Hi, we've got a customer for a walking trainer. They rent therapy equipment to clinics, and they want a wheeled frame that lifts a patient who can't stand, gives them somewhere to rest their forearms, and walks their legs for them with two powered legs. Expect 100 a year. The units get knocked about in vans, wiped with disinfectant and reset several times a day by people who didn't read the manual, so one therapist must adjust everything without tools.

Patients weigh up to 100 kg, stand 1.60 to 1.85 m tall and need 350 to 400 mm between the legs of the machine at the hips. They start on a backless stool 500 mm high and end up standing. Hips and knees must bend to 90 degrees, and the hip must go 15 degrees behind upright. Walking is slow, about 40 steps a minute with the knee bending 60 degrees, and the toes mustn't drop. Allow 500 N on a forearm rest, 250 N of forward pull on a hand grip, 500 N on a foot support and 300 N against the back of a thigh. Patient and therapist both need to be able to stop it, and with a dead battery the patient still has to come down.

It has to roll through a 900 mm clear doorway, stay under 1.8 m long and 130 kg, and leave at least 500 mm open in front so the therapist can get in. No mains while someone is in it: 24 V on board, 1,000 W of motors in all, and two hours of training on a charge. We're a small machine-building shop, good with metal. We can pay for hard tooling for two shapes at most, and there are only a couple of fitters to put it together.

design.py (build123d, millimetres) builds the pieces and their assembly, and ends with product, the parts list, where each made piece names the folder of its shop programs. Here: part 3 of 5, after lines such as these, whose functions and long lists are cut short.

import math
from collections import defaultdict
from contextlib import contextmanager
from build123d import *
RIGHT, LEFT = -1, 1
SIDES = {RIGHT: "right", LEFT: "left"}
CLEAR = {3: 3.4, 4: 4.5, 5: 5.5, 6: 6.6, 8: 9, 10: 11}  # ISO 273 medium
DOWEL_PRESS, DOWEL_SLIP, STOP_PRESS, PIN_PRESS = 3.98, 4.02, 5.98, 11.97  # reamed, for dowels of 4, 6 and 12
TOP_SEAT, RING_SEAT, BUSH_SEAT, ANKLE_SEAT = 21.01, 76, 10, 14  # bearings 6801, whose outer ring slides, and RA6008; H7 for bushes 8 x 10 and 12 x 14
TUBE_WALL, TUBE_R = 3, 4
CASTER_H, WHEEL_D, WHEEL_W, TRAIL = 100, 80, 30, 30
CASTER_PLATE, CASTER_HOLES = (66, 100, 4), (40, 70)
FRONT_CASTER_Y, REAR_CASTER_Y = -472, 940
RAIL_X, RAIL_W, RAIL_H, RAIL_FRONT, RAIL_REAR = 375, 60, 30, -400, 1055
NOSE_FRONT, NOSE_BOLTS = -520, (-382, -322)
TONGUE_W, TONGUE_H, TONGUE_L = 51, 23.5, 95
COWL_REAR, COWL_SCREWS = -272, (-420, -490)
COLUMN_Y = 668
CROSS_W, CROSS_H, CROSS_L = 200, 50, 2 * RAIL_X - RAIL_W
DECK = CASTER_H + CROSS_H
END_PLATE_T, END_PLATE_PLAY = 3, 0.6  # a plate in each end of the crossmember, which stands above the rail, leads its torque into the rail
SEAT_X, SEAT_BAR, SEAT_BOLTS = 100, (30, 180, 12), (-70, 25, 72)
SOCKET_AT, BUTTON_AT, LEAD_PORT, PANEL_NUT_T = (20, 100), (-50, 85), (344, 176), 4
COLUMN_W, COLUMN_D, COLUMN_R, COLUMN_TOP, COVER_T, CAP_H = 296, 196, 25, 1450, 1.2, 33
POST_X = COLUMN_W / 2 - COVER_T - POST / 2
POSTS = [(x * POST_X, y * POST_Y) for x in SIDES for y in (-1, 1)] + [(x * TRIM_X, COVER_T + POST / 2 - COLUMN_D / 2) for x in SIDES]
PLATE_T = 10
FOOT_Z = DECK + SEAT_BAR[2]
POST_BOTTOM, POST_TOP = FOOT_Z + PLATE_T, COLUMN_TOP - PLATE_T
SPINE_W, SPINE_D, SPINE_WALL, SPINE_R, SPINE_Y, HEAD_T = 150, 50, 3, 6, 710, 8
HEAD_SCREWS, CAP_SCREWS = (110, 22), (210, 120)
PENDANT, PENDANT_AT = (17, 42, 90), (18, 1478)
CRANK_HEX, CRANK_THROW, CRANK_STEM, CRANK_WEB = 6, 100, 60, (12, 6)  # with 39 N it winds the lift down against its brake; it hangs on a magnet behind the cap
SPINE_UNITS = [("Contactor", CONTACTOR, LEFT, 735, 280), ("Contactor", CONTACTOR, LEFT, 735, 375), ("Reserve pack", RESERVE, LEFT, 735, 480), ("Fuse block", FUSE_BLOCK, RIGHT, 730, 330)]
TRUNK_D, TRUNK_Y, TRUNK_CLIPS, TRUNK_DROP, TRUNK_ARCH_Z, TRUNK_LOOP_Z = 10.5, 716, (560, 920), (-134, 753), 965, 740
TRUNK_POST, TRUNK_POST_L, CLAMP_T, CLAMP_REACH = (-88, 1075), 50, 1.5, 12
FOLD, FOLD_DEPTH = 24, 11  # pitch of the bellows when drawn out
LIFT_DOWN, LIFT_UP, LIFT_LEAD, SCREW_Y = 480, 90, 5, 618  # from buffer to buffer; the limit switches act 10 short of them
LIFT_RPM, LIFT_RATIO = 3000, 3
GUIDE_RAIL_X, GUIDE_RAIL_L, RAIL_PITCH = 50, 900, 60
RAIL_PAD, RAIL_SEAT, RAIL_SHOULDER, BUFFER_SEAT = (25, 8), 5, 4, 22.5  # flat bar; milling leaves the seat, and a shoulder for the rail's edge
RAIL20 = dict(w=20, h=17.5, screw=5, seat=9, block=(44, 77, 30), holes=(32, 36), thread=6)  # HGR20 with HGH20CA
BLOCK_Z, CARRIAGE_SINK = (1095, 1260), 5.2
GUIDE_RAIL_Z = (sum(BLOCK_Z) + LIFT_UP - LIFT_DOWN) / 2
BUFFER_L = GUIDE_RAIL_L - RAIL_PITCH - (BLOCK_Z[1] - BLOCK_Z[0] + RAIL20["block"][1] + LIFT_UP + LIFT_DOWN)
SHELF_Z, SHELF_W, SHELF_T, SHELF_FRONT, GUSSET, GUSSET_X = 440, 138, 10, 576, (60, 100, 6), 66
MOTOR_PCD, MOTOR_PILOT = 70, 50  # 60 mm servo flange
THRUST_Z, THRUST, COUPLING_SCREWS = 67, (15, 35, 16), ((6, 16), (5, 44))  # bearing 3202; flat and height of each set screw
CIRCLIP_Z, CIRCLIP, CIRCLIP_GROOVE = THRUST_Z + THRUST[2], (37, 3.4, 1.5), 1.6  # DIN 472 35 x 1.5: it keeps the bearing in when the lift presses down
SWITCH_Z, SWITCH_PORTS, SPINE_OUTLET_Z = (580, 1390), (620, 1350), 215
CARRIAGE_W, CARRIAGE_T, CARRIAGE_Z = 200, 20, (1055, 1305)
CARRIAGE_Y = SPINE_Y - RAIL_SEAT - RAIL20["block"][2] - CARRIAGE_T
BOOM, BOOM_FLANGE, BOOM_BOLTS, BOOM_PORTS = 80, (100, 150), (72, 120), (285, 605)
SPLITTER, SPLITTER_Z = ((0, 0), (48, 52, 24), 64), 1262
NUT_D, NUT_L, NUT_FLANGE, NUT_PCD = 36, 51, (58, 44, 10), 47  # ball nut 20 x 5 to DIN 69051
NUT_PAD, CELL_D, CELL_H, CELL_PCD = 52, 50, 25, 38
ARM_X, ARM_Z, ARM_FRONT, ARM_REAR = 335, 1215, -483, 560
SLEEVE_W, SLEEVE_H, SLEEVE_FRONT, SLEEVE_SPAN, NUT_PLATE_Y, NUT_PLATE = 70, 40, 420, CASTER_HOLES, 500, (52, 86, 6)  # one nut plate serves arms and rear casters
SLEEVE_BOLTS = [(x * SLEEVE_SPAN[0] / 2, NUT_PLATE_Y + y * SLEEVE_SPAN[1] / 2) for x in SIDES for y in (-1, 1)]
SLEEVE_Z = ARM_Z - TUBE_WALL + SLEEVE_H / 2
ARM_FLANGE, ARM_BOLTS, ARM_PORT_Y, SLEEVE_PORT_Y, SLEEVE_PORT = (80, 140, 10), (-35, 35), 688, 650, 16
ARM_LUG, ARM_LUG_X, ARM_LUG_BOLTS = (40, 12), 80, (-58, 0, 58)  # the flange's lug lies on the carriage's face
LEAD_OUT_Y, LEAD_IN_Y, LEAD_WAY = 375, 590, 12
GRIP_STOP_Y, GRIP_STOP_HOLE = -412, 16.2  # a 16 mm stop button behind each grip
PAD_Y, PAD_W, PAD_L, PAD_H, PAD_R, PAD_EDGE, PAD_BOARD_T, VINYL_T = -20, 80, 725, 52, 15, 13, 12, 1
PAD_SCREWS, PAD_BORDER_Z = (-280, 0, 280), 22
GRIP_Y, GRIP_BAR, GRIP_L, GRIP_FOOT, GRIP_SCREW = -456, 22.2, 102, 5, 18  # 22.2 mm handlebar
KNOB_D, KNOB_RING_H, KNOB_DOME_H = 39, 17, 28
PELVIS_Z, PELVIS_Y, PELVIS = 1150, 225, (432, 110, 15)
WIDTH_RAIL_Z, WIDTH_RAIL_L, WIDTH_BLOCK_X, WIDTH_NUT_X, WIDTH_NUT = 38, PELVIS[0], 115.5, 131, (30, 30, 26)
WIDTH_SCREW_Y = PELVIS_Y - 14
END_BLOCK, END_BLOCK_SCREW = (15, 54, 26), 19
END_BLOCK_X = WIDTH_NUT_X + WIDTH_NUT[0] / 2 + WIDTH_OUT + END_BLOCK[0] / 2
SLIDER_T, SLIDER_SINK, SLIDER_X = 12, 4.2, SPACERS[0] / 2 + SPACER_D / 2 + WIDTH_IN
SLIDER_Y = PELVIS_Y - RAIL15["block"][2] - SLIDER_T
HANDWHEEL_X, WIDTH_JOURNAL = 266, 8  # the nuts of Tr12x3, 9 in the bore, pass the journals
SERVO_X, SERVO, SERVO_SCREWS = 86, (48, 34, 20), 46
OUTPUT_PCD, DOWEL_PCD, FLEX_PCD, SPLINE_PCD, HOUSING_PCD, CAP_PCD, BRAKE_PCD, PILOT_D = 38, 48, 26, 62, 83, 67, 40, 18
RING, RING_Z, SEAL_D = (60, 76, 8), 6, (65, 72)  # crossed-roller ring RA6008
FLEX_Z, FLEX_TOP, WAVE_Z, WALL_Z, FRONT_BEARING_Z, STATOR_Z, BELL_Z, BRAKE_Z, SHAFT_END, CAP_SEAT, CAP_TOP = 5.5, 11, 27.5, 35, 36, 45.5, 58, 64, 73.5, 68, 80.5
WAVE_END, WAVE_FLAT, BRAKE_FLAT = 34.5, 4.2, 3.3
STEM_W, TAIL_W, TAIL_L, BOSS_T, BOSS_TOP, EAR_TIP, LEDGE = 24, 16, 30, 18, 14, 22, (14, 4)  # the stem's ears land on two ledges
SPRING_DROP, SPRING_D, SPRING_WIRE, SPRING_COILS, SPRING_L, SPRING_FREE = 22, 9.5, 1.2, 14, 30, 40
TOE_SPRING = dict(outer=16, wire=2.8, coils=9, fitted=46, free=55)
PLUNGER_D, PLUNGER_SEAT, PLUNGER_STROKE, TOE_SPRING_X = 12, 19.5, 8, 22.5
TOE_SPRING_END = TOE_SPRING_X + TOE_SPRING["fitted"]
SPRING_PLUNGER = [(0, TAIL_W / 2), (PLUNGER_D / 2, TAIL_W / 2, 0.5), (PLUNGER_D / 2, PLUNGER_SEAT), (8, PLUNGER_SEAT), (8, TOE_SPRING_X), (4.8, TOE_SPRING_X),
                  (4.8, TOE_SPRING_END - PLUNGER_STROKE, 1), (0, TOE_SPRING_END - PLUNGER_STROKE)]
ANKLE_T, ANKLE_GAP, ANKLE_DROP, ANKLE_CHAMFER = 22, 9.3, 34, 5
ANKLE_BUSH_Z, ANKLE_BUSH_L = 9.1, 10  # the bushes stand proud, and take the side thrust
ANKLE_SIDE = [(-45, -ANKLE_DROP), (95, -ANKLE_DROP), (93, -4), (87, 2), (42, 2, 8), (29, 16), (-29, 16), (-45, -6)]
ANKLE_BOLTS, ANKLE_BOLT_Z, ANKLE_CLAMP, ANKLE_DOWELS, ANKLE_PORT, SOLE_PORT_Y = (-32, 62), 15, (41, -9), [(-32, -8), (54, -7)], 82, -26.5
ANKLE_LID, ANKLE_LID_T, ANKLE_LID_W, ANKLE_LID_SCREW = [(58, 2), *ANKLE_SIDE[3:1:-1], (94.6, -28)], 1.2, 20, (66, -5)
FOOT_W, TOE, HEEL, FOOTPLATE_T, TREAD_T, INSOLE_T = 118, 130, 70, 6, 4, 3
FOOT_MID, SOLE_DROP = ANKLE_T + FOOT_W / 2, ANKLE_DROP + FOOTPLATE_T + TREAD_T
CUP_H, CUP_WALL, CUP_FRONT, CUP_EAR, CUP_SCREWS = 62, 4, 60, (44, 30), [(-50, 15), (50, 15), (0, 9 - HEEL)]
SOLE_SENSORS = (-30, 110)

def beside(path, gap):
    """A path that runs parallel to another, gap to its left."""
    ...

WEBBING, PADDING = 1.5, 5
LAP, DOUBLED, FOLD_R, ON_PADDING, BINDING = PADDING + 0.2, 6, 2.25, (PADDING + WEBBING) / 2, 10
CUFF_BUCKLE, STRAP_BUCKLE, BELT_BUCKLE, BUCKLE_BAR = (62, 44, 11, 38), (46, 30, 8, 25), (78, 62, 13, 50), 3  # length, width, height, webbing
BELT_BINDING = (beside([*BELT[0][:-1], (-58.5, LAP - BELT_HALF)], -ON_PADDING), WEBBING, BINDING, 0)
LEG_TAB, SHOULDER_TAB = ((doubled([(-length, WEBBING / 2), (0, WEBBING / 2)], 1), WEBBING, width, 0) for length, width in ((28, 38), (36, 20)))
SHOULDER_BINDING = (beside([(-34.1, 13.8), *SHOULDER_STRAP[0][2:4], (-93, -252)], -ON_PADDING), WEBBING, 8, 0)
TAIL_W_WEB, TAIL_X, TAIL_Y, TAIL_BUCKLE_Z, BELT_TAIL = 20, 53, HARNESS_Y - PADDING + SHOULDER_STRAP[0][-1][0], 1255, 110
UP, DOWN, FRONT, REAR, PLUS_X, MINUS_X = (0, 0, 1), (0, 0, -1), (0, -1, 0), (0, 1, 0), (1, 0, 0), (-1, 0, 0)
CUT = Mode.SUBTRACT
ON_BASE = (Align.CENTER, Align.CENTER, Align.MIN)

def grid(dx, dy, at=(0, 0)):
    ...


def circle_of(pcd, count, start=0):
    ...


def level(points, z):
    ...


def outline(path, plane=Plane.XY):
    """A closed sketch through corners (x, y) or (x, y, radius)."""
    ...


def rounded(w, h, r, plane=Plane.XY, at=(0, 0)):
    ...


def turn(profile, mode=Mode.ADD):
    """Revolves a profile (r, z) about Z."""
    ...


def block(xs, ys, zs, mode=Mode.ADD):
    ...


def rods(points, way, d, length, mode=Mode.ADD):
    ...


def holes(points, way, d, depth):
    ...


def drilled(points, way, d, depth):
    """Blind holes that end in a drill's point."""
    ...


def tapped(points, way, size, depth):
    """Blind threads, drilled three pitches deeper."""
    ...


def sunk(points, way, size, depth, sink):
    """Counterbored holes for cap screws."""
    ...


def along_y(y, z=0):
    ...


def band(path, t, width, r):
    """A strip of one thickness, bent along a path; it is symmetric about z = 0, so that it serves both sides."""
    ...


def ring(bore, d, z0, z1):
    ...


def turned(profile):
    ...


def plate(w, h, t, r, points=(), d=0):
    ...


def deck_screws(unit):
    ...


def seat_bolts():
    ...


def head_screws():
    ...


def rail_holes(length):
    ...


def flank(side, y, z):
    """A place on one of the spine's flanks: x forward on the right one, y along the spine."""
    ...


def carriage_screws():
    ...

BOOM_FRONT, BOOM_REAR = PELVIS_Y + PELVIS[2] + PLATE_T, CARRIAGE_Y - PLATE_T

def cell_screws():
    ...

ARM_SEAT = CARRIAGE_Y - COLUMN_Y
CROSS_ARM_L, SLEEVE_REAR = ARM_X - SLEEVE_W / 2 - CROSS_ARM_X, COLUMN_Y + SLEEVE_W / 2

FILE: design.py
def make_leg_tab():
    return band(*LEG_TAB)


def make_shoulder_tab():
    return band(*SHOULDER_TAB)


def make_shoulder_binding():
    return band(*SHOULDER_BINDING)


def make_belt_binding():
    return band(*BELT_BINDING)


def make_belt_tail():
    return plate(TAIL_W_WEB, BELT_TAIL, WEBBING, 1)


# ---------------------------------------------------------------- foot
def lid_screw(up):
    return ANKLE_LID_SCREW[0], ANKLE_LID[0][1] + up, ANKLE_LID_SCREW[1]


def ankle_half(way):
    """x forward, y up, about the ankle's pin; the two halves meet at z = 0."""
    reach, guide, room, out = TAIL_W / 2 + SPRING_L, PLUNGER_D / 2 + 0.2, TOE_SPRING["outer"] / 2 + 0.3, (0, 0, way)
    with BuildPart() as half:
        extrude(outline(ANKLE_SIDE), ANKLE_T, dir=out)
        rim = half.faces().sort_by(Axis.Z)[-1 if way > 0 else 0].edges()
        chamfer([e for e in rim if e.center().Y > 1 - ANKLE_DROP], ANKLE_CHAMFER)
        edge = [(26, 20), (26, -LEDGE[1], 2.1), (LEDGE[0], -LEDGE[1]), (LEDGE[0], -9), (16.5, -14, 2.1), (16.5, -TAIL_L - 1, 4.1)]
        extrude(outline(edge + [(-x, *rest) for x, *rest in edge[::-1]]), ANKLE_GAP, dir=out, mode=CUT)
        extrude(rounded(reach, 14, 2.1, at=(-reach / 2, -SPRING_DROP)), SPRING_D / 2 + 0.5, dir=out, mode=CUT)
        block((0, TOE_SPRING_X), (-SPRING_DROP - guide, -SPRING_DROP + guide), (0, way * guide), CUT)
        block((PLUNGER_SEAT, TOE_SPRING_END), (-SPRING_DROP - room, -SPRING_DROP + room), (0, way * room), CUT)
        for x in (PLUNGER_SEAT + 2.2, TOE_SPRING_END - 2.2):  # cutter reliefs, so that both ends are flat
            extrude(rounded(4.4, 2 * room + 5, 2.1, at=(x, -SPRING_DROP)), room, dir=out, mode=CUT)
        holes([(0, 0, 0)], out, ANKLE_SEAT, ANKLE_BUSH_Z + ANKLE_BUSH_L)
        drilled(level(ANKLE_DOWELS, 0), out, DOWEL_SLIP if way > 0 else DOWEL_PRESS, 7.5)
        extrude(rounded(16, 23, 4.5, at=(ANKLE_PORT, -18.5)), 15, dir=out, mode=CUT)  # holds the sole amplifier
        block((ANKLE_PORT - 2.5, ANKLE_PORT + 2.5), (-10, 10), (0, way * 2.5), CUT)
        holes([(ANKLE_PORT, SOLE_PORT_Y, 0)], out, 4.5, ANKLE_T)
        tapped([(x, -ANKLE_DROP, way * ANKLE_BOLT_Z) for x in ANKLE_BOLTS], REAR, 5, 11.5)
        if way > 0:
            sunk([(*ANKLE_CLAMP, ANKLE_T)], DOWN, 4, ANKLE_T, 12)
        else:
            tapped([(*ANKLE_CLAMP, 0)], DOWN, 4, 12)
            tapped([lid_screw(0)], FRONT, 3, 6)
    return half.part


def make_ankle_spring():
    return ring(SPRING_D - 2 * SPRING_WIRE, SPRING_D, 0, SPRING_L)


def make_toe_spring():
    return ring(TOE_SPRING["outer"] - 2 * TOE_SPRING["wire"], TOE_SPRING["outer"], 0, TOE_SPRING["fitted"])


def make_spring_plunger():
    return turned(SPRING_PLUNGER)


def make_ankle_lid():
    """Covers the seam over the sole amplifier."""
    with BuildPart() as lid:
        extrude(outline(ANKLE_LID + beside(ANKLE_LID, ANKLE_LID_T)[::-1]), ANKLE_LID_W / 2, both=True)
        holes([lid_screw(0)], REAR, CLEAR[3], ANKLE_LID_T)
        block((ANKLE_PORT - 2.5, ANKLE_PORT + 2.5), (0, 10), (-2.5, ANKLE_LID_W), CUT)  # for the sole's lead
    return lid.part


def make_ankle_cover():
    return ankle_half(1)


def make_ankle_body():
    return ankle_half(-1)


SOLE = [(-ANKLE_T, ANKLE_SIDE[0][0], 3), (ANKLE_T + 8, ANKLE_SIDE[0][0], 10), (ANKLE_T + 23, -HEEL, 20), (ANKLE_T + FOOT_W, -HEEL, 50),
        (ANKLE_T + FOOT_W, TOE, 24), (ANKLE_T, TOE, 24), (ANKLE_T, ANKLE_SIDE[1][0], 4), (-ANKLE_T, ANKLE_SIDE[1][0], 3)]


def sole(t, bolt_d, screw_d):
    with BuildPart() as piece:
        extrude(outline(SOLE), t / 2, both=True)
        holes([(way * ANKLE_BOLT_Z, y, -t) for way in (-1, 1) for y in ANKLE_BOLTS], UP, bolt_d, 2 * t)
        holes([(FOOT_MID + x, y, -t) for x, y in CUP_SCREWS], UP, screw_d, 2 * t)
    return piece.part


def make_footplate():
    return sole(FOOTPLATE_T, CLEAR[5], CLEAR[3] - 0.2)


def make_tread():
    return sole(TREAD_T, 10.5, 7)


def make_insole():
    """Drawn about the middle of the foot, y forward; it lies inside the heel cup and fills the toe."""
    edge = [(44, 15 - HEEL, 36), (44, CUP_FRONT + 4), (FOOT_W / 2 - 1, CUP_FRONT + 4), (FOOT_W / 2 - 1, TOE - 1, 23)]
    with BuildPart() as insole:
        extrude(outline(edge + [(-x, *rest) for x, *rest in edge[::-1]]), INSOLE_T, dir=UP)
        holes([(0, y, 0) for y in SOLE_SENSORS], UP, 20.5, INSOLE_T)
    return insole.part

def make_heel_cup():
    half, front = FOOT_W / 2 - 1, CUP_FRONT

    def horseshoe(inset, z=0):
        return outline([(inset - half, front + inset), (inset - half, inset + 1 - HEEL, 49 - inset), (half - inset, inset + 1 - HEEL, 49 - inset), (half - inset, front + inset)], Plane.XY.offset(z))

    with BuildPart() as cup:
        extrude(horseshoe(0), CUP_H, dir=UP)
        extrude(horseshoe(13), CUP_H, dir=UP, mode=CUT)
        extrude(horseshoe(CUP_WALL, 10), CUP_H, dir=UP, mode=CUT)
        slope = [(-30, CUP_H + 1), (19, 24, 12), (CUP_EAR[0], 48, 10), (front + 1, 26), (front + 1, CUP_H + 1)]
        extrude(outline(slope, Plane.YZ), FOOT_W, both=True, mode=CUT)
        for x in SIDES:
            for z in (22, 34, 46):
                extrude(rounded(32, 7, 3.4, Plane.XZ.offset(35), (x * 24, z)), HEEL, mode=CUT)
        extrude(outline([(-27, 17, 3), (6, 17, 2), (-27, 44, 3)], Plane.YZ), FOOT_W, both=True, mode=CUT)
        holes([(-FOOT_W, *CUP_EAR)], PLUS_X, CLEAR[4], 2 * FOOT_W)
        with Locations(*[Plane((x * half, *CUP_EAR), z_dir=(-x, 0, 0)) for x in SIDES]):
            Cone(4.48, 0, 4.48, align=ON_BASE, mode=CUT)
        holes(level(CUP_SCREWS, 0), UP, 2.3, 8)
    return cup.part


# ---------------------------------------------------------------- bought parts
CAP_HEAD = {3: (5.5, 2.5), 4: (7, 3), 5: (8.5, 4), 6: (10, 5), 8: (13, 6), 10: (16, 8)}  # ISO 4762: head, key
BUTTON_HEAD = {3: (5.7, 2), 4: (7.6, 2.5), 5: (9.5, 3), 6: (10.5, 4), 8: (14, 5)}  # ISO 7380: head, key


def screw(d, length, head, key, height):
    with BuildPart() as piece:
        turn([(0, -length), (d / 2, -length, min(0.12 * d, 0.6)), (d / 2, 0), *head, (0, height)])
        with BuildSketch(Plane.XY.offset(height)):
            RegularPolygon(key / 2, 6, major_radius=False)
        extrude(amount=-0.55 * height, mode=CUT)
    return piece.part


def make_cap_screw(d, length):
    head, key = CAP_HEAD[d]
    return screw(d, length, [(head / 2, 0), (head / 2, d, d / 10)], key, d)


def make_button_screw(d, length):
    head, key = BUTTON_HEAD[d]
    return screw(d, length, [(head / 2, 0), (head / 2, 0.08 * d), (0.43 * head, 0.27 * d), (0.66 * key, 0.55 * d)], key, 0.55 * d)


def make_set_screw(d, length):
    with BuildPart() as piece:
        turn([(0, -length), (d / 2, -length, 0.12 * d), (d / 2, 0), (0, 0)])
        with BuildSketch():
            RegularPolygon(d / 4, 6, major_radius=False)
        extrude(amount=-2.3, mode=CUT)
    return piece.part


def make_sunk_screw(d, length):
    with BuildPart() as piece:
        turn([(0, -length), (d / 2, -length, 0.1 * d), (d / 2, -0.62 * d), (1.12 * d, 0), (0, 0)])
        with BuildSketch():
            RegularPolygon(BUTTON_HEAD[d][1] / 2, 6, major_radius=False)
        extrude(amount=-0.44 * d, mode=CUT)
    return piece.part


def make_tapping_screw(d, length):
    with BuildPart() as piece:
        turn([(0, -length), (0.1 * d, -length), (d / 2, 0.8 * d - length), (d / 2, 0), (0.95 * d, 0), (0.95 * d, 0.48 * d), (0.62 * d, 0.83 * d), (0, 0.83 * d)])
        for xs, ys in (((-d / 2, d / 2), (-0.4, 0.4)), ((-0.4, 0.4), (-d / 2, d / 2))):
            block(xs, ys, (0.4 * d, d), CUT)
    return piece.part


def make_dowel(d, length):
    return turned([(0, 0), (d / 2, 0, 0.4), (d / 2, length, 0.4), (0, length)])


def make_diamond_pin(d, shank, length, land, across):
    """A round shank below z = 0, and above it a smaller head that bears only on two lands, toward +y and -y."""
    tip = math.sqrt(d**2 - land**2) / 2 * across / (across - land)
    with BuildPart() as pin:
        turn([(0, -length), (shank / 2, -length, 0.4), (shank / 2, 0), (d / 2, 0), (d / 2, length, 0.4), (0, length)])
        with BuildSketch():
            Circle(d)
            Polygon((across / 2, 0), (0, tip), (-across / 2, 0), (0, -tip), align=None, mode=CUT)
        extrude(amount=length, mode=CUT)
    return pin.part


def race(land, r, w, size):
    """The row of balls is a ridge in the outer ring that runs in a groove of the inner one."""
    return [(land, w / 2 - size), (r - size, w / 2 - size), (r - size, w / 2 + size), (land, w / 2 + size)]


def make_inner_ring(bore, d, w):
    r = bore / 2 + 0.16 * (d - bore)
    return turned([(bore / 2, 0, 0.3), (r, 0), *race(r, r, w, 0.33), (r, w), (bore / 2, w, 0.3)])


def make_outer_ring(bore, d, w):
    r = bore / 2 + 0.16 * (d - bore)
    return turned([(r + 0.2, w), (d / 2, w, 0.3), (d / 2, 0, 0.3), (r + 0.2, 0), *race(r + 0.2, r, w, 0.3)])


def make_circlip(d, width, t):
    with BuildPart() as circlip:
        add(ring(d - 2 * width, d, 0, t))
        block((0, d), (-5, 5), (0, t), CUT)
    return circlip.part


def make_grommet(hole, wall, bore):
    r = hole / 2
    return turned([(bore / 2, -wall - 1.5), (r, -wall - 1.5), (r + 0.6, -wall), (r, -wall), (r, 0), (r + 1.5, 0), (r + 1.5, 1.5, 0.5), (bore / 2, 1.5)])


def make_cable_clip(d, height):
    with BuildPart() as clip:
        block((-4, 4), (-10, 10), (0, 2))
        rods([(-4, 0, height)], PLUS_X, d + 4, 8)
        holes([(-4, 0, height)], PLUS_X, d + 0.2, 8)
    return clip.part


def make_trunk_clamp():
    """Drawn about its screw."""
    with BuildPart() as clamp:
        block((-6, CLAMP_REACH), (-6, 6), (0, CLAMP_T))
        rods([(CLAMP_REACH, -6, CLAMP_T + TRUNK_D / 2)], REAR, TRUNK_D + 2 * CLAMP_T - 0.2, 12)
        holes([(CLAMP_REACH, -6, CLAMP_T + TRUNK_D / 2)], REAR, TRUNK_D + 0.1, 12)
        holes([(0, 0, 0)], UP, CLEAR[5], CLAMP_T)
    return clamp.part


def make_standoff():
    with BuildPart() as piece:
        with BuildSketch():
            RegularPolygon(4, 6, major_radius=False)
        extrude(amount=TRUNK_POST_L)
        rods([(0, 0, 0)], DOWN, 5, 10)
        holes([(0, 0, TRUNK_POST_L)], DOWN, 5, 10)
    return piece.part


def make_tube_plug(w, h):
    with BuildPart() as plug:
        extrude(rounded(w, h, 2), 2.5)
        extrude(rounded(w - 2 * TUBE_WALL, h - 2 * TUBE_WALL, TUBE_R - TUBE_WALL), -5)
    return plug.part


def caster_plate():
    extrude(rounded(*CASTER_PLATE[:2], 6), -CASTER_PLATE[2])
    holes(level(grid(*CASTER_HOLES), 0), DOWN, CLEAR[6], CASTER_PLATE[2])


def caster_fork(top, trail):
    axle, inside = WHEEL_D / 2 - CASTER_H, WHEEL_W / 2 + 1
    leg = [(-26, top), (26, top), (trail + 20, axle + 12, 20), (trail + 8, axle - 13, 10), (trail - 8, axle - 13, 10), (-24, top - 22, 20)]
    for way in (-1, 1):
        extrude(outline(leg, Plane.YZ.offset(way * inside)), 3, dir=(way, 0, 0))
        rods([(way * inside, trail, axle)], (way, 0, 0), 15, 9)
    block((-inside, inside), (-26, 26), (top - 3, top))
    rods([(-inside, trail, axle)], PLUS_X, 10, 2 * inside)


def make_rigid_fork():
    with BuildPart() as fork:
        caster_plate()
        caster_fork(-CASTER_PLATE[2], 0)
        pedal = [(-18, -5), (-28, -5), (-32, -14), (-54, -30), (-74, -36), (-73, -41), (-50, -40), (-34, -36), (-28, -22), (-18, -17)]
        extrude(outline(pedal, Plane.YZ), WHEEL_W / 2 - 2, both=True)  # it passes between the plate's screws
    return fork.part


def make_swivel_plate():
    with BuildPart() as piece:
        caster_plate()
        turn([(0, -4), (27, -4), (27, -10), (6, -10), (6, -19.2), (9, -19.2), (9, -21), (0, -21)])
    return piece.part


def make_swivel_fork():
    with BuildPart() as fork:
        caster_fork(-16, TRAIL)
        turn([(6.1, -10.1), (28, -10.1), (28, -16), (6.1, -16)])
        holes([(0, 0, -10)], DOWN, 12.2, 10)
    return fork.part


def make_wheel():
    r, half = WHEEL_D / 2, WHEEL_W / 2
    side = [(5.05, half), (13, half), (15, half - 4), (24, half - 4), (26, half), (r, half, 7)]
    with BuildPart() as wheel:
        revolve(outline(side + [(x, -z, *rest) for x, z, *rest in side[::-1]], Plane.XZ), Axis.Z)
    return wheel.part


def make_deck_unit(unit):
    _, size, span = unit
    with BuildPart() as case:
        extrude(rounded(size[0], size[1], 4), size[2])
        extrude(rounded(size[0] - 16, span + 11, 3), 2)
        holes([(0, way * span / 2, 0) for way in (-1, 1)], UP, CLEAR[3], 2)
    return case.part


def make_panel_part(d, bezel, proud, depth):
    """A socket or button that is held in a panel by its nut."""
    return turned([(0, -depth), (d / 2, -depth), (d / 2, 0), (bezel / 2, 0), (bezel / 2, 2, 0.6), (d / 2 - 2, 2), (d / 2 - 2, proud, 0.5), (0, proud)])


def make_panel_nut(d):
    with BuildPart() as nut:
        with BuildSketch():
            RegularPolygon(d / 2 + 2, 6, major_radius=False)
            Circle(d / 2, mode=CUT)
        extrude(amount=PANEL_NUT_T)
    return nut.part


def make_battery_socket():
    with BuildPart() as socket:
        add(make_panel_part(16, 20, 4, 20))
        holes([(0, 0, 4)], DOWN, 9, 12)
    return socket.part


def make_battery_plug():
    return turned([(0, -11), (4.5, -11, 0.5), (4.5, 0), (8, 0), (8, 9, 1), (5.5, 9), (4, 30), (0, 30)])


def make_stop_button():
    return turned([(0, -32), (11, -32), (11, 0), (15, 0), (15, 8), (9, 8), (9, 14), (20, 14, 1), (20, 22, 4), (0, 25)])


def make_grip_stop():
    return turned([(0, -24), (8, -24), (8, 0), (10.5, 0), (10.5, 6), (6, 6), (6, 10), (14, 10, 1), (14, 16, 3), (0, 18)])


def make_hand_crank():
    """Its hexagon points down Z, its handle up."""
    w, t = CRANK_WEB
    with BuildPart() as crank:
        extrude(rounded(CRANK_THROW + 2 * w, w, 5, at=(CRANK_THROW / 2, 0)), t / 2, both=True)
        with BuildSketch():
            RegularPolygon(CRANK_HEX / 2, 6, major_radius=False)
        extrude(amount=-CRANK_STEM)
        rods([(CRANK_THROW, 0, 0)], UP, w - 1, 70)
    return crank.part


def make_pendant():
    t, w, h = PENDANT
    with BuildPart() as pendant:
        block((-t, 0), (-w / 2, w / 2), (-h, 0))
        fillet(pendant.edges(), 4)
        rods([(-t, 0, -z) for z in (22, 40)], MINUS_X, 14, 1)
        holes([(0, 0, COLUMN_TOP + CAP_H / 2 - PENDANT_AT[1])], MINUS_X, 14, 1)
    return pendant.part


def make_bellows(width, low, high, stretch):
    """Folded cover of a slot; its outer face is y = 0."""
    height = high - low
    count = 2 * math.ceil((height + stretch) / FOLD)
    zigzag = [(FOLD_DEPTH * (k % 2), height * k / count) for k in range(count + 1)]
    with BuildPart() as bellows:
        extrude(outline(zigzag + [(y + 1, z) for y, z in zigzag[::-1]], Plane.YZ), width / 2, both=True)
        for z in (0, height - 1):
            block((-width / 2, width / 2), (0, FOLD_DEPTH + 1), (z, z + 1))
    return bellows.part


def make_profile_rail(sizes, length):
    with BuildPart() as rail:
        block((-sizes["w"] / 2, sizes["w"] / 2), (-length / 2, length / 2), (0, sizes["h"]))
        for way in (-1, 1):
            block((way * (sizes["w"] / 2 - 2), way * sizes["w"]), (-length, length), (6, 10), CUT)
        sunk([(0, y, sizes["h"]) for y in rail_holes(length)], DOWN, sizes["screw"], sizes["h"], sizes["h"] - sizes["seat"])
    return rail.part


def make_runner(sizes):
    (w, length, h), half = sizes["block"], sizes["w"] / 2 + 0.03
    with BuildPart() as runner:
        block((-w / 2, w / 2), (-length / 2, length / 2), (4.5, h))
        block((-half, half), (-length, length), (0, sizes["h"] + 0.03), CUT)
        for way in (-1, 1):
            block((way * (half - 2), way * half), (-length / 2, length / 2), (6.03, 9.97))
        holes(level(grid(*sizes["holes"]), h), DOWN, sizes["screw"], sizes["thread"])
    return runner.part


def make_rail_buffer():
    """It straddles the rail, over its end hole."""
    half, top = RAIL20["w"] / 2 + 0.03, RAIL20["block"][2] - 2
    with BuildPart() as buffer:
        block((-15, 15), (-BUFFER_L / 2, BUFFER_L / 2), (4.5, top))
        block((-half, half), (-BUFFER_L, BUFFER_L), (0, RAIL20["h"]), CUT)
        sunk([(0, 0, top)], DOWN, 5, top, top - BUFFER_SEAT)
    return buffer.part


def make_lift_motor():
    with BuildPart() as motor:
        extrude(rounded(60, 60, 5), -75)
        turn([(0, -215), (27, -215, 2), (27, -185), (30, -185), (30, -70), (0, -70)])
        turn([(7.1, 0), (MOTOR_PILOT / 2 - 0.02, 0), (MOTOR_PILOT / 2 - 0.02, 3, 0.5), (7.1, 3)])
        holes([(0, 0, 0)], DOWN, 14.06, 30)
        holes(level(circle_of(MOTOR_PCD, 4, 45), 0), DOWN, 5, 11)
    return motor.part


def make_lift_motor_shaft():
    with BuildPart() as shaft:
        turn([(0, -30), (7, -30), (7, 34, 0.5), (0, 34)])
        block((COUPLING_SCREWS[0][0], 8), (-8, 8), (18, 34), CUT)
    return shaft.part


def make_coupling():
    with BuildPart() as coupling:
        turn([(7, 3), (20, 3, 1), (20, 53, 1), (6, 53), (6, 26), (7, 26)])
        holes([(0, 0, z) for _, z in COUPLING_SCREWS], PLUS_X, 5, 20)
    return coupling.part


def make_lift_screw():
    """Drawn from the thrust bearing's underside."""
    top = POST_TOP - SHELF_Z - SHELF_T - THRUST_Z
    with BuildPart() as spindle:
        turn([(0, -38), (6, -38, 0.5), (6, -12), (7.5, -12), (7.5, 0), (7.505, 0), (7.505, THRUST[2]), (10, THRUST[2]), (10, top - 2), (7.25, top - 2), (7.25, top + 2), (6.005, top + 2), (6.005, top + 9, 0.5), (0, top + 9)])
        block((COUPLING_SCREWS[1][0], 8), (-8, 8), (-38, -16), CUT)
        with BuildSketch(Plane.XY.offset(top + 9)):
            RegularPolygon(CRANK_HEX / 2 + 0.05, 6, major_radius=False)
        extrude(amount=-12, mode=CUT)
    return spindle.part


def nut_flats():
    for way in (-1, 1):
        block((-NUT_FLANGE[0], NUT_FLANGE[0]), (way * NUT_FLANGE[1] / 2, way * NUT_FLANGE[0]), (-NUT_FLANGE[2], NUT_FLANGE[2]), CUT)


def make_lift_nut():
    d, _, t = NUT_FLANGE
    with BuildPart() as nut:
        turn([(10.03, -NUT_L), (NUT_D / 2, -NUT_L, 1), (NUT_D / 2, -t), (d / 2, -t), (d / 2, 0), (10.03, 0)])
        nut_flats()
        holes(level(circle_of(NUT_PCD, 4, 45), 0), DOWN, CLEAR[6], t)
    return nut.part


def make_load_cell():
    """Each flange has its own screws, so that none preloads or bridges the measuring neck."""
    with BuildPart() as cell:
        turn([(11.5, 0), (NUT_FLANGE[0] / 2, 0, 0.5), (NUT_FLANGE[0] / 2, 9), (15, 9), (15, 15), (CELL_D / 2, 15), (CELL_D / 2, CELL_H, 0.5), (11.5, CELL_H)])
        nut_flats()
        holes(level(circle_of(NUT_PCD, 4, 45), 0), UP, 6, 9)
        holes(level(cell_screws(), CELL_H), DOWN, 5, 10)
    return cell.part


def make_limit_switch():
    with BuildPart() as switch:
        extrude(rounded(32, 22, 2), 6)
        extrude(rounded(13, 22, 2), 32)
        holes([(x * 11, 0, 0) for x in SIDES], UP, CLEAR[3], 6)
    return switch.part


def make_width_screw():
    shoulder, r = END_BLOCK_X - END_BLOCK[0] / 2 - 0.05, WIDTH_JOURNAL / 2
    return turned([(0, -shoulder - 15), (r, -shoulder - 15, 0.5), (r, -shoulder), (6, -shoulder), (6, shoulder), (r, shoulder), (r, HANDWHEEL_X + 18, 0.5), (0, HANDWHEEL_X + 18)])


def make_width_nut():
    w, h, t = WIDTH_NUT
    with BuildPart() as nut:
        block((-w / 2, w / 2), (-h / 2, h / 2), (-t, 0))
        holes([(-w / 2, 0, SLIDER_Y + SLIDER_T - WIDTH_SCREW_Y)], PLUS_X, 12.06, w)
        holes([(0, y * 10.5, 0) for y in (-1, 1)], DOWN, 4, 7)
    return nut.part


def make_handwheel():
    with BuildPart() as wheel:
        turn([(WIDTH_JOURNAL / 2, 0), (10, 0), (10, 8), (32, 8, 2), (32, 20, 2), (WIDTH_JOURNAL / 2, 20)])
        rods([(0, -23, 20)], UP, 13, 30)
        holes([(0, 0, 4)], PLUS_X, 4, 11)
    return wheel.part


def make_grip():
    bore = GRIP_BAR / 2
    with BuildPart() as grip:
        turn([(bore, 0), (17, 0, 0.5), (17, 8, 0.5), (16, 9), (17.5, 12), (16, 16), (17.5, 50), (16, 86), (17.5, 90), (16, 93), (17, 94, 0.5), (17, GRIP_L, 0.5), (bore, GRIP_L)])
    return grip.part


def make_thumb_stick():
    return turned([(0, -20), (6, -20), (6, 0), (4, 2), (4, 5), (11, 6), (11, 8), (7, 10), (0, 10)])


def buckle_end(sizes, way):
    """The bar round which a strap is folded, between two cheeks; buckles are drawn on the strap's line, the socket toward -x."""
    length, w, t, web = sizes
    bar = length / 2 - BUCKLE_BAR
    block((way * (bar - 8), way * length / 2), (-w / 2, w / 2), (0, t - 2))
    block((way * (bar - 4), way * length), (-web / 2 - 0.3, web / 2 + 0.3), (0, t), CUT)
    extrude(rounded(BUCKLE_BAR, DOUBLED - WEBBING, 1.49, Plane.XZ, (way * (bar + BUCKLE_BAR / 2), (DOUBLED + WEBBING) / 2)), web / 2 + 1, both=True)


def buckle_mouth(sizes):
    return sizes[0] / 2 - BUCKLE_BAR - 8


def make_buckle_socket(sizes):
    _, w, t, _ = sizes
    mouth = buckle_mouth(sizes)
    with BuildPart() as socket:
        extrude(rounded(2 * mouth + 2, w, 2, at=(-1, 0)), t)
        chamfer(socket.edges().group_by(Axis.Z)[-1], 1.5)
        block((-mouth + 3, mouth), (1.8 - w / 2, w / 2 - 1.8), (1.5, t - 2.5), CUT)
        holes([(-0.15 * mouth, way * (w / 2 + 0.3 * mouth), 0) for way in (-1, 1)], UP, 1.3 * mouth, t)
        buckle_end(sizes, -1)
    return socket.part


def make_buckle_plug(sizes):
    _, w, t, _ = sizes
    mouth = buckle_mouth(sizes)
    with BuildPart() as plug:
        buckle_end(sizes, 1)
        block((-0.6 * mouth, mouth), (-2, 2), (1.6, t - 2.6))
        for way in (-1, 1):
            prong = [(mouth, w / 2 - 2), (0.3 * mouth, w / 2 - 2), (0.3 * mouth, w / 2 - 0.5), (-0.45 * mouth, w / 2 - 2), (-0.6 * mouth, w / 2 - 5), (mouth, w / 2 - 5)]
            extrude(outline([(x, way * y) for x, y in prong], Plane.XY.offset(1.6)), t - 4.2, dir=UP)
    return plug.part


def make_d_ring():
    """Drawn about the fold of its tab."""
    half = TAIL_W_WEB / 2 + 1
    with BuildPart() as piece:
        for grow, mode in ((3, Mode.ADD), (0, CUT)):
            corners = [(-1.3 - grow, y * (half + grow), 0.5 + grow) for y in (-1, 1)] + [(20 + grow, y * (half + grow), half + grow - 0.1) for y in (1, -1)]
            extrude(outline(corners, Plane.XY.offset(2)), 3.5, dir=UP, mode=mode)
    return piece.part


def make_ratchet_strap():
    """Drawn about the threaded bushes in its two ends."""
    half = FOOT_W / 2 - 1 - CUP_WALL - 2
    with BuildPart() as strap:
        add(band([(-half, -12), (-half, 70, 48), (half, 70, 48), (half, -12)], 4, 24, 11))
        holes([(-FOOT_W, 0, 0)], PLUS_X, 4, 2 * FOOT_W)
        with Locations(*[Pos(way * (half - 48), 22, 0) * Rot(0, 0, -way * a) * Pos(0, 48, z) for way in (-1, 1) for a in (8, 24, 40, 56) for z in (-12, 12)]):
            Box(2, 8, 8, mode=CUT)
        with Locations(*[Pos(48 - half, 22, 0) * Rot(0, 0, a) * Pos(0, 50, 0) for a in range(4, 70, 6)]):
            Box(2, 2.4, 12)
        with Locations(Pos(half - 48, 22, 0) * Rot(0, 0, -35) * Pos(0, 53, 0)):
            Box(34, 12, 22)
            with Locations((4, 8, 0)):
                Box(38, 4, 16)
    return strap.part


def make_plunger_body():
    return turned([(2.53, -11), (4, -11, 0.4), (4, 0), (4.8, 0), (4.8, 9, 0.4), (2.53, 9)])


def make_plunger_pin():
    with BuildPart() as pin:
        turn([(0, -18), (2.5, -18, 0.6), (2.5, 10), (0, 10)])
        extrude(rounded(18, 42, 3, Plane.XY.offset(9), (0, 14)), 5)
        extrude(rounded(18, 5, 2, Plane.XY.offset(9), (0, 32.5)), 10)
    return pin.part


def make_pull_pin_body():
    return turned([(3.03, -20), (5, -20, 0.5), (5, 0), (7, 0), (7, 14, 1), (5, 14), (5, 28), (3.03, 28)])


def make_pull_pin():
    return turned([(0, -29), (3, -29, 0.6), (3, 28), (4, 28), (5, 50), (9.5, 53), (9.5, 58, 2), (0, 59)])


def make_roller_inner():
    return turned([(RING[0] / 2, 0, 0.3), (33.6, 0), (33.6, 2), (35.6, 4), (33.6, 6), (33.6, RING[2]), (RING[0] / 2, RING[2], 0.3)])


def make_roller_outer():
    return turned([(34.4, 0), (RING[1] / 2, 0, 0.3), (RING[1] / 2, RING[2], 0.3), (34.4, RING[2]), (34.4, 6), (33.65, 6), (35.65, 4), (33.65, 2), (34.4, 2)])


def make_output_seal():
    """Lip and rim as sold, before they are pressed."""
    lip, rim = SEAL_D[0] / 2 - 0.2, SEAL_D[1] / 2 + 0.05
    return turned([(lip, 2.2), (rim, 2.2), (rim, 5.7), (rim - 1.5, 5.7), (rim - 1.5, 3.4), (lip, 3)])


def make_circular_spline():
    with BuildPart() as spline:
        turn([(25.7, WAVE_Z), (35, WAVE_Z, 0.3), (35, WALL_Z, 0.3), (25.7, WALL_Z)])
        holes(level(circle_of(SPLINE_PCD, 12), WAVE_Z), UP, CLEAR[3], WALL_Z - WAVE_Z)
    return spline.part


def make_flexspline():
    with BuildPart() as cup:
        turn([(8, FLEX_Z), (16, FLEX_Z), (16, 7.5), (25.5, 7.5), (25.5, WAVE_END), (25, WAVE_END), (25, 8), (17, 8), (17, FLEX_TOP), (8, FLEX_TOP)])
        holes(level(circle_of(FLEX_PCD, 6, 30), FLEX_Z), UP, CLEAR[4], FLEX_TOP - FLEX_Z)
        holes(level(circle_of(FLEX_PCD, 2), FLEX_Z), UP, DOWEL_SLIP, FLEX_TOP - FLEX_Z)
    return cup.part


def d_bore(d, flat, z0, z1):
    with BuildSketch(Plane.XY.offset(z0)) as bore:
        Circle(d / 2)
        with Locations((flat + d / 2, 0)):
            Rectangle(d, d, mode=CUT)
    extrude(bore.sketch, z1 - z0, mode=CUT)


def make_wave_generator():
    with BuildPart() as wave:
        turn([(0, WAVE_Z), (24.8, WAVE_Z, 0.3), (24.8, WAVE_END), (5.4, WAVE_END), (5, WAVE_END - 0.4), (0, WAVE_END - 0.4)])
        d_bore(10.03, WAVE_FLAT + 0.03, WAVE_Z, WAVE_END)
    return wave.part


def make_stator():
    low, high = STATOR_Z, STATOR_Z + 9
    return turned([(19, low), (20, low), (20, low - 3.2, 1), (27.5, low - 3.2, 0.5), (27.5, low), (30, low, 0.3), (30, high), (27.5, high), (27.5, high + 2.8, 0.5), (20, high + 2.8, 1), (20, high), (19, high)])


def make_brake_body():
    with BuildPart() as brake:
        turn([(16.5, BRAKE_Z), (24, BRAKE_Z), (24, SHAFT_END, 0.5), (6, SHAFT_END), (6, BRAKE_Z + 3), (16.5, BRAKE_Z + 3)])
        sunk(level(circle_of(BRAKE_PCD, 2, 90), SHAFT_END), DOWN, 3, SHAFT_END - BRAKE_Z, 3.5)
    return brake.part


def make_brake_disc():
    with BuildPart() as disc:
        turn([(r, BRAKE_Z + z) for r, z in ((0, 0.4), (16, 0.4), (16, 2.6), (5.7, 2.6), (5.7, 7), (0, 7))])
        d_bore(8.04, BRAKE_FLAT + 0.03, BRAKE_Z, SHAFT_END)
    return disc.part


def make_motor_encoder():
    return turned([(5, SHAFT_END), (15, SHAFT_END), (15, SHAFT_END + 5, 0.5), (0, SHAFT_END + 5), (0, SHAFT_END + 3.3), (5, SHAFT_END + 3.3)])


def make_read_head():
    with BuildPart() as head:
        turn([(27, 18.3), (35, 18.3), (35, WAVE_Z - 0.1), (27, WAVE_Z - 0.1)])
        block((0, 40), (-9, 9), (0, WALL_Z), Mode.INTERSECT)
    return head.part


def make_servo_drive():
    with BuildPart() as drive:
        extrude(rounded(*SERVO[:2], 2), SERVO[2])
        extrude(rounded(SERVO[0], SERVO_SCREWS + 8, 3), 3)
        holes([(0, y * SERVO_SCREWS / 2, 0) for y in (-1, 1)], UP, CLEAR[3], 3)
    return drive.part


# ---------------------------------------------------------------- where each copy goes, in the order of assembly
PLACES, BODIES, JOINS, JOINTS, STOPS, COUPLES, DRIVES, SPRINGS, FOLLOWERS, SLINGS, CABLES = defaultdict(list), {"frame": []}, [], [], [], [], [], [], [], [], []
ORDER = [[]]
WORLD, COLUMN = Location(), Pos(0, COLUMN_Y, 0)


def at(origin, z=UP, x=None):
    return Location(Plane(origin, x_dir=x, z_dir=z))


def point(frame, p):
    return [round(v, 3) for v in (frame * Pos(*p)).position]


def heading(frame, way):
    return [round(v, 6) for v in (frame * Pos(*way)).position - frame.position]


def copy_of(piece, body, place):
    PLACES[piece].append(place)
    BODIES.setdefault(body, []).append(f"{piece}-{len(PLACES[piece])}")
    return BODIES[body][-1]


def step(names, frame, way, travel):
    ORDER[-1].append({"put": list(names), "from": heading(frame, way), "travel": travel})
    return names


def put(piece, body, frame, way=UP, travel=60, place=WORLD, **joins):
    """One copy, brought in from the way given in its frame; joins name what it is welded, glued or pressed to."""
    return joined(step([copy_of(piece, body, frame * place)], frame, way, travel)[0], joins)


def joined(name, joins):
    for kind, others in joins.items():
        JOINS.extend([name, other, kind] for other in ([others] if isinstance(others, str) else others))
    return name


def reeve(piece, body, place, **joins):
    """A strap that is threaded through its buckle or slot."""
    ORDER[-1].append({"put": [copy_of(piece, body, place)], "in_place": "threaded"})
    return joined(ORDER[-1][-1]["put"][0], joins)


def buckle(piece, body, frame):
    return unit(frame, UP, 20, (piece, body, WORLD), (f"{piece} plug", body, WORLD))


def unit(frame, way, travel, *parts):
    """The parts (piece, body, place) of one bought unit."""
    return step([copy_of(piece, body, frame * place) for piece, body, place in parts], frame, way, travel)


def screws(piece, body, frame, points, way, then=None):
    """then: the move that takes a screw on out of a narrow place."""
    travel = float(piece.rpartition("x")[2]) + 4
    names = step([copy_of(piece, body, frame * at(p, way)) for p in points], frame, way, travel)
    if then:
        ORDER[-1][-1] = {"put": names, "path": [heading(frame, Vector(way) * 2 * travel), heading(frame, then)]}


def bearing(size, inner_body, outer_body, frame, place, way, travel, shaft=None, seat=None):
    rings = unit(frame, way, travel, (f"Bearing {size} inner", inner_body, place), (f"Bearing {size} outer", outer_body, place))
    JOINS.extend([ring_, other, "press"] for ring_, other in zip(rings, (shaft, seat)) if other)
    return rings


@contextmanager
def aside(name, frame=WORLD, way=UP, travel=100, then=None):
    """A group that is built on the bench and then brought in; then: a second move on its way out."""
    ORDER.append([])
    yield
    steps = ORDER.pop()
    ORDER[-1].append({"group": name, "steps": steps})
    step(["@" + name], frame, way, travel)
    if then:
        ORDER[-1][-1] = {"put": ["@" + name], "path": [heading(frame, Vector(way) * travel), heading(frame, then)]}


def joint(name, kind, on, frame, origin, axis, span=None, moves=None, **more):
    JOINTS.append({"name": name, "type": kind, "on": on, "moves": moves or name, "at": point(frame, origin), "axis": heading(frame, axis), **({"range": list(span)} if span else {}), **more})


def cable(d, *stretches, finish="black rubber"):
    """Each stretch is (body, frame, corners); a corner (x, y, z) is rounded to a little over three diameters, or to the radius that follows it."""
    corners = [(body, Vector(*point(frame, p[:3])), p[3] if len(p) > 3 else 3.3 * d) for body, frame, points in stretches for p in points]
    through = []
    for k, (body, p, radius) in enumerate(corners):
        ways = [(b[1] - a[1]).normalized() for a, b in zip(corners[max(k - 1, 0):k + 1], corners[max(k, 1):k + 2])]
        reach = radius * math.tan(math.radians(ways[0].get_angle(ways[-1])) / 2)
        spots = [(p - ways[0] * reach, ways[0]), (p + ways[1] * reach, ways[1])] if reach > 0.5 else [(p, ways[0])]
        through += [[body, [round(v, 2) for v in q], [round(v, 4) for v in way]] for q, way in spots]
    CABLES.append({"d": d, "finish": finish, "through": through})


# Every screw in the casters, the lift, the pelvis and the legs takes medium threadlocker; those that carry torque are of class 12.9.
def build_base():
    cross = put("Crossmember", "frame", COLUMN, place=Pos(0, 0, CASTER_H))
    # Each end plate stands on the tube's floor, and is welded in all round and ground flush; its rail is then welded to the tube's walls, and along its top edge to the plate
    ends = {side: put("End plate", "frame", COLUMN * at((side * (CROSS_L / 2 - END_PLATE_T), 0, CASTER_H + (CROSS_H - END_PLATE_PLAY) / 2), (side, 0, 0), REAR), weld=cross) for side in SIDES}
    rails = {side: put("Rail", "frame", Pos(side * RAIL_X, 0, CASTER_H), (side, 0, 0), weld=[cross, ends[side]]) for side in SIDES}  # MIG fillets
    for side in SIDES:
        put("Seat bar", "frame", COLUMN, place=Pos(side * SEAT_X, 0, DECK), weld=cross)
    for side, name in SIDES.items():
        rail = Pos(side * RAIL_X, 0, CASTER_H)
        put("Rail cover", "frame", rail, place=Pos(0, (COWL_REAR + RAIL_REAR) / 2, RAIL_H), glue=rails[side])
        put("Nut plate", "frame", rail, REAR, 170, Pos(0, REAR_CASTER_Y, TUBE_WALL), glue=rails[side])
        put("Tube plug", "frame", rail, REAR, 20, Location(along_y(RAIL_REAR, RAIL_H / 2)), press=rails[side])
        put("Nose", "frame", rail, FRONT, TONGUE_L + 10)
        screws("Button screw M8x20", "frame", rail, [(0, y, 0) for y in NOSE_BOLTS], DOWN)
        put("Cowl", "frame", rail, place=Pos(0, 0, RAIL_H))
        screws("Tapping screw 4.2x19", "frame", rail, [(0, y, RAIL_H - 8) for y in COWL_SCREWS], DOWN)
        front, rear = rail * Pos(0, FRONT_CASTER_Y, 0), rail * Pos(0, REAR_CASTER_Y, 0)
        fork, axle = rear * Rot(0, 0, -side * 90), WHEEL_D / 2 - CASTER_H
        unit(front, DOWN, 30, ("Rigid fork", "frame", WORLD), ("Front wheel", f"{name} front wheel", at((0, 0, axle), PLUS_X)))
        screws("Screw M6x16", "frame", front, level(grid(*CASTER_HOLES), -CASTER_PLATE[2]), DOWN)
        unit(WORLD, DOWN, 30, ("Swivel plate", "frame", rear), ("Swivel fork", f"{name} swivel", fork), ("Rear wheel", f"{name} rear wheel", fork * at((0, TRAIL, axle), PLUS_X)))
        screws("Button screw M6x16", "frame", rear, level(grid(*CASTER_HOLES), -CASTER_PLATE[2]), DOWN)
        joint(f"{name} front wheel", "hinge", "frame", front, (0, 0, axle), PLUS_X)
        joint(f"{name} swivel", "hinge", "frame", rear, (0, 0, -10), UP)
        joint(f"{name} rear wheel", "hinge", f"{name} swivel", fork, (0, TRAIL, axle), PLUS_X)


SHELF = Pos(0, SCREW_Y, SHELF_Z)
CARRIAGE = at((0, CARRIAGE_Y + CARRIAGE_T, 0), FRONT, PLUS_X)
TRUNK_CLAMP = CARRIAGE * Pos(*TRUNK_POST, CARRIAGE_T + TRUNK_POST_L) * Rot(0, 0, 180)


def fit_clamp(body, frame):
    put("Trunk clamp", body, frame, UP, 20)
    screws("Screw M5x8", body, frame, [(0, 0, CLAMP_T)], UP)

def build_column():
    face = at((0, SPINE_Y, 0), FRONT, PLUS_X)
    with aside("column", travel=40):
        foot = put("Column foot", "frame", COLUMN, place=Pos(0, 0, FOOT_Z))
        spine = put("Spine", "frame", Pos(0, SPINE_Y, 0), weld=foot)
        for side in SIDES:  # stitch-welded along both edges
            put("Rail pad", "frame", face, UP, 20, Pos(side * GUIDE_RAIL_X, GUIDE_RAIL_Z, 0), weld=spine)
        put("Spine head", "frame", Pos(0, SPINE_Y + SPINE_D / 2, POST_TOP - HEAD_T), weld=spine)
        shelf = put("Shelf", "frame", SHELF, FRONT, weld=spine)
        for side in SIDES:
            put("Gusset", "frame", WORLD, (0, -1, -1), place=at((side * GUSSET_X - GUSSET[2] / 2, SPINE_Y, SHELF_Z), PLUS_X, FRONT), weld=[spine, shelf])
            put("Gusset", "frame", WORLD, (0, -1, 1), place=at((side * GUSSET_X + GUSSET[2] / 2, SPINE_Y, POST_BOTTOM), MINUS_X, FRONT), weld=[spine, foot])
        for side in SIDES:
            rail = face * Pos(side * GUIDE_RAIL_X, GUIDE_RAIL_Z, RAIL_SEAT)
            low, *between, high = rail_holes(GUIDE_RAIL_L)
            put("Lift rail", "frame", rail)
            screws("Screw M5x16", "frame", rail, [(0, z, RAIL20["seat"]) for z in between], UP)
            runners = [put("Lift runner", "carriage", rail, REAR, POST_TOP - z + 50, Pos(0, z - GUIDE_RAIL_Z, 0)) for z in BLOCK_Z]
            for z, end, runner in zip((low, high), (-LIFT_DOWN, LIFT_UP), runners):
                STOPS.append({"joint": "lift", "at": end, "between": [runner, put("Rail buffer", "frame", rail, UP, 30, Pos(0, z, 0))]})
            screws("Screw M5x30", "frame", rail, [(0, z, BUFFER_SEAT) for z in (low, high)], UP)
        for z, port in zip(SWITCH_Z, SWITCH_PORTS):
            put("Limit switch", "frame", face, place=Pos(0, z, 0))
            screws("Screw M3x10", "frame", face, [(x * 11, z, 6) for x in SIDES], UP)
            put("Switch grommet", "frame", face, UP, 12, Pos(0, port, 0), press=spine)
        for piece, sizes, *place in SPINE_UNITS:
            put(piece, "frame", flank(*place))
            screws("Screw M3x6", "frame", flank(*place), level(deck_screws(sizes), 2), UP)
        for z in TRUNK_CLIPS:
            fit_clamp("frame", flank(RIGHT, TRUNK_Y + CLAMP_REACH, z))
        put("Outlet grommet", "frame", at((-SPINE_W / 2, SPINE_Y + SPINE_D / 2, SPINE_OUTLET_Z), MINUS_X), UP, 12, press=spine)
        put("Carriage plate", "carriage", CARRIAGE)
        screws("Screw M5x20", "carriage", CARRIAGE, level(carriage_screws(), CARRIAGE_T - CARRIAGE_SINK), UP)
        put("Standoff", "carriage", CARRIAGE, UP, 20, Pos(*TRUNK_POST, CARRIAGE_T))
        fit_clamp("carriage", TRUNK_CLAMP)
        for x, y in POSTS:
            put("Side post" if abs(x) == POST_X else "Front post", "frame", COLUMN, place=Pos(x, y, 0) * Rot(0, 0, 0 if abs(x) == POST_X else 90))
        screws("Screw M4x20", "frame", COLUMN, level(POSTS, FOOT_Z), DOWN)
    screws("Screw M10x20", "frame", COLUMN, level(seat_bolts(), POST_BOTTOM), UP)

    bell = SHELF * Pos(0, 0, SHELF_T)
    thrust, cell = bell * Pos(0, 0, THRUST_Z), Pos(0, SCREW_Y, PELVIS_Z - BOOM / 2 - PLATE_T - CELL_H)
    with aside("lift screw", then=(0, -160, 0), travel=10):
        housing = put("Lift bell", "frame", bell)
        inner, _ = bearing(3202, "lift screw", "frame", thrust, WORLD, UP, 30, seat=housing)
        put("Circlip", "frame", bell, UP, 15, Pos(0, 0, CIRCLIP_Z), snap=housing)
        with aside("ball screw", travel=70):  # the top bearing is pressed on while the screw's lower end stands on the anvil
            spindle, nut = unit(WORLD, UP, 70, ("Lift screw", "lift screw", thrust), ("Lift nut", "carriage", cell))
            bearing(6801, "lift screw", "frame", Pos(0, SCREW_Y, POST_TOP + 2), WORLD, UP, 20, spindle)
        put("Lock nut", "lift screw", thrust, DOWN, 80, Pos(0, 0, -9))
        put("Coupling", "lift screw", bell, DOWN)
        put("Load cell", "carriage", cell, UP, 400)
        for x, y in circle_of(NUT_PCD, 4, 45):
            screws("Screw M6x16", "carriage", cell, [(x, y, -NUT_FLANGE[2])], DOWN, then=(2 * x, 2 * y, 0))
    motor = unit(SHELF, DOWN, 45, ("Lift motor", "frame", WORLD), ("Lift motor shaft", "lift screw", WORLD))
    JOINS.append([inner, spindle, "press"])
    screws("Set screw M5x12", "lift screw", bell, [(flat + 12, 0, z) for flat, z in COUPLING_SCREWS], PLUS_X, then=(40, 0, 0))
    for x, y in circle_of(MOTOR_PCD, 4, 45):
        screws("Screw M5x30", "frame", bell, [(x, y, 10)], UP, then=(2 * x, -160, 20))
    with aside("boom", travel=420):
        boom = put("Boom", "carriage", Pos(0, 0, PELVIS_Z))
        put("Boom flange", "carriage", at((0, CARRIAGE_Y, PELVIS_Z), FRONT, PLUS_X), DOWN, weld=boom)
        put("Boom flange", "carriage", at((0, BOOM_FRONT, PELVIS_Z), FRONT, UP), weld=boom)
        put("Nut pad", "carriage", cell, DOWN, place=Pos(0, 0, CELL_H), weld=boom)
    for side, y in [(side, y) for side in SIDES for y in BOOM_PORTS]:
        put("Boom grommet", "carriage", at((side * BOOM / 2, y, PELVIS_Z), (side, 0, 0)), UP, 12, press=boom)
    screws("Screw M10x25", "carriage", CARRIAGE, level(grid(*BOOM_BOLTS, (0, PELVIS_Z)), CARRIAGE_T + PLATE_T), UP)
    # The cell's screws are tightened with the carriage at the bottom, and the top plate's with it at the top: so nut and bearing find the screw's line
    screws("Screw M5x20", "carriage", cell, level(cell_screws(), CELL_H + PLATE_T + TUBE_WALL), UP)
    splitter = CARRIAGE * Pos(0, SPLITTER_Z, CARRIAGE_T) * Rot(0, 0, 90)
    put("Splitter", "carriage", splitter, PLUS_X, 220)
    screws("Screw M3x8", "carriage", splitter, level(deck_screws(SPLITTER), 2), UP)
    put("Top plate", "frame", COLUMN, place=Pos(0, 0, POST_TOP))
    screws("Screw M6x20", "frame", COLUMN, level(head_screws(), COLUMN_TOP), UP)
    screws("Screw M4x20", "frame", COLUMN, level(POSTS, COLUMN_TOP), UP)
    cap = put("Column cap", "frame", COLUMN, place=Pos(0, 0, COLUMN_TOP))
    screws("Tapping screw 4.2x19", "frame", COLUMN, level(grid(*CAP_SCREWS), POST_TOP), DOWN)
    magnets = [put("Holding magnet", "frame", COLUMN * at((*p, COLUMN_TOP + CAP_H / 2), way), DOWN, 10, glue=cap) for p, way in (((-COLUMN_W / 2, PENDANT_AT[0]), PLUS_X), ((0, COLUMN_D / 2), FRONT))]
    joint("lift", "slide", "frame", WORLD, (0, SPINE_Y, PELVIS_Z), UP, (-LIFT_DOWN, LIFT_UP), "carriage")
    joint("lift screw", "hinge", "frame", thrust, (0, 0, 0), UP)
    COUPLES.append({"follows": "lift screw", "drive": "lift", "ratio": -360 / LIFT_LEAD, "between": [spindle, nut], "unit": True})
    DRIVES.append({"joint": "lift", "by": motor, "rated": 3900, "peak": 5000, "speed": round(LIFT_RPM / LIFT_RATIO * LIFT_LEAD / 60), "brake": True})
    return magnets


def build_arm(side):
    name, arm = SIDES[side], Pos(side * ARM_X, 0, ARM_Z)
    root = at((side * CARRIAGE_W / 2, COLUMN_Y, SLEEVE_Z), (side, 0, 0), REAR)
    with aside(f"{name} arm bracket", way=(side, 0, 0), travel=60):
        flange = put("Arm flange", "carriage", root)
        cross = put("Cross arm", "carriage", root, place=at((0, 0, ARM_FLANGE[2]), REAR, UP), weld=flange)
        sleeve_ = put(f"{name.title()} sleeve", "carriage", Pos(side * ARM_X, 0, SLEEVE_Z), (side, 0, 0), weld=cross)
    screws("Screw M8x25", "carriage", CARRIAGE, [(side * ARM_LUG_X, SLEEVE_Z + z, CARRIAGE_T + ARM_LUG[1]) for z in ARM_LUG_BOLTS], UP, then=(0, 0, 60))
    screws("Screw M8x25", "carriage", root, [(ARM_SEAT + CARRIAGE_T / 2, z, ARM_FLANGE[2]) for z in ARM_BOLTS], UP)
    if side == RIGHT:
        put("Lead grommet", "carriage", arm, DOWN, 12, at((-20, LEAD_IN_Y, -TUBE_WALL), DOWN), press=sleeve_)
    put("Sleeve grommet", "carriage", at((TUBE_WALL * side + side * (ARM_X - SLEEVE_W / 2), SLEEVE_PORT_Y, SLEEVE_Z), (side, 0, 0)), UP, 12, press=sleeve_)  # through the open rear end
    put("Sleeve plug", "carriage", WORLD, REAR, 20, Pos(side * ARM_X, 0, 0) * Location(along_y(SLEEVE_REAR, SLEEVE_Z)), press=sleeve_)
    put("Arm collar", "carriage", arm, FRONT, 30, at((0, SLEEVE_FRONT, RAIL_H / 2), FRONT, PLUS_X), glue=sleeve_)
    with aside(f"{name} arm rest", way=FRONT, travel=ARM_REAR - SLEEVE_FRONT + 20):
        beam, pad, grip = put("Arm beam", "carriage", arm), arm * Pos(0, PAD_Y, RAIL_H), arm * Pos(0, GRIP_Y, RAIL_H)
        put("Nut plate", "carriage", arm, REAR, 140, Pos(0, NUT_PLATE_Y, TUBE_WALL), glue=beam)
        if side == RIGHT:
            put("Lead grommet", "carriage", arm, DOWN, 12, at((18, LEAD_OUT_Y, 0), DOWN), press=beam)
        with aside(f"{name} pad"):
            board = put("Pad board", "carriage", pad)
            foam = put("Pad foam", "carriage", pad, glue=board)
            cover = put("Pad cover", "carriage", pad, glue=[board, foam])
            put("Pad border", "carriage", pad, place=Pos(0, 0, PAD_BORDER_Z), sew=cover)
        screws("Tapping screw 4.2x13", "carriage", pad, [(0, y, -TUBE_WALL) for y in PAD_SCREWS], DOWN)
        stop = arm * at((RAIL_W / 2, GRIP_STOP_Y, RAIL_H / 2), PLUS_X, REAR)
        put("Grip stop", "carriage", stop, UP, 40)
        ORDER[-1].append({"put": [copy_of("Panel nut M16", "carriage", stop * Pos(0, 0, -TUBE_WALL - PANEL_NUT_T))], "path": [[-25, 0, 0], [0, ARM_FRONT - GRIP_STOP_Y - 20, 0]]})
        if side == RIGHT:
            put("Lead bush", "carriage", grip, UP, 15, Pos(0, 0, -TUBE_WALL), press=beam)
        post_ = put("Grip post", "carriage", grip)
        screws("Screw M4x8", "carriage", grip, [(0, way * GRIP_SCREW, -TUBE_WALL) for way in (-1, 1)], DOWN)
        put("Grip", "carriage", grip, UP, 130, Pos(0, 0, GRIP_FOOT), press=post_)
        knob = grip * Pos(0, 0, GRIP_FOOT + GRIP_L)
        collar = put("Knob ring", "carriage", knob, glue=post_)
        dome = put("Stick dome" if side == RIGHT else "Plain dome", "carriage", knob, place=Pos(0, 0, KNOB_RING_H), glue=collar)
        if side == RIGHT:
            put("Thumb stick", "carriage", knob, place=Pos(0, 0, KNOB_RING_H + KNOB_DOME_H), glue=dome)
        put("Tube plug", "carriage", arm, FRONT, 20, at((0, ARM_FRONT, RAIL_H / 2), FRONT, PLUS_X), press=beam)
    screws("Screw M6x14", "carriage", arm, level(SLEEVE_BOLTS, -TUBE_WALL), DOWN)
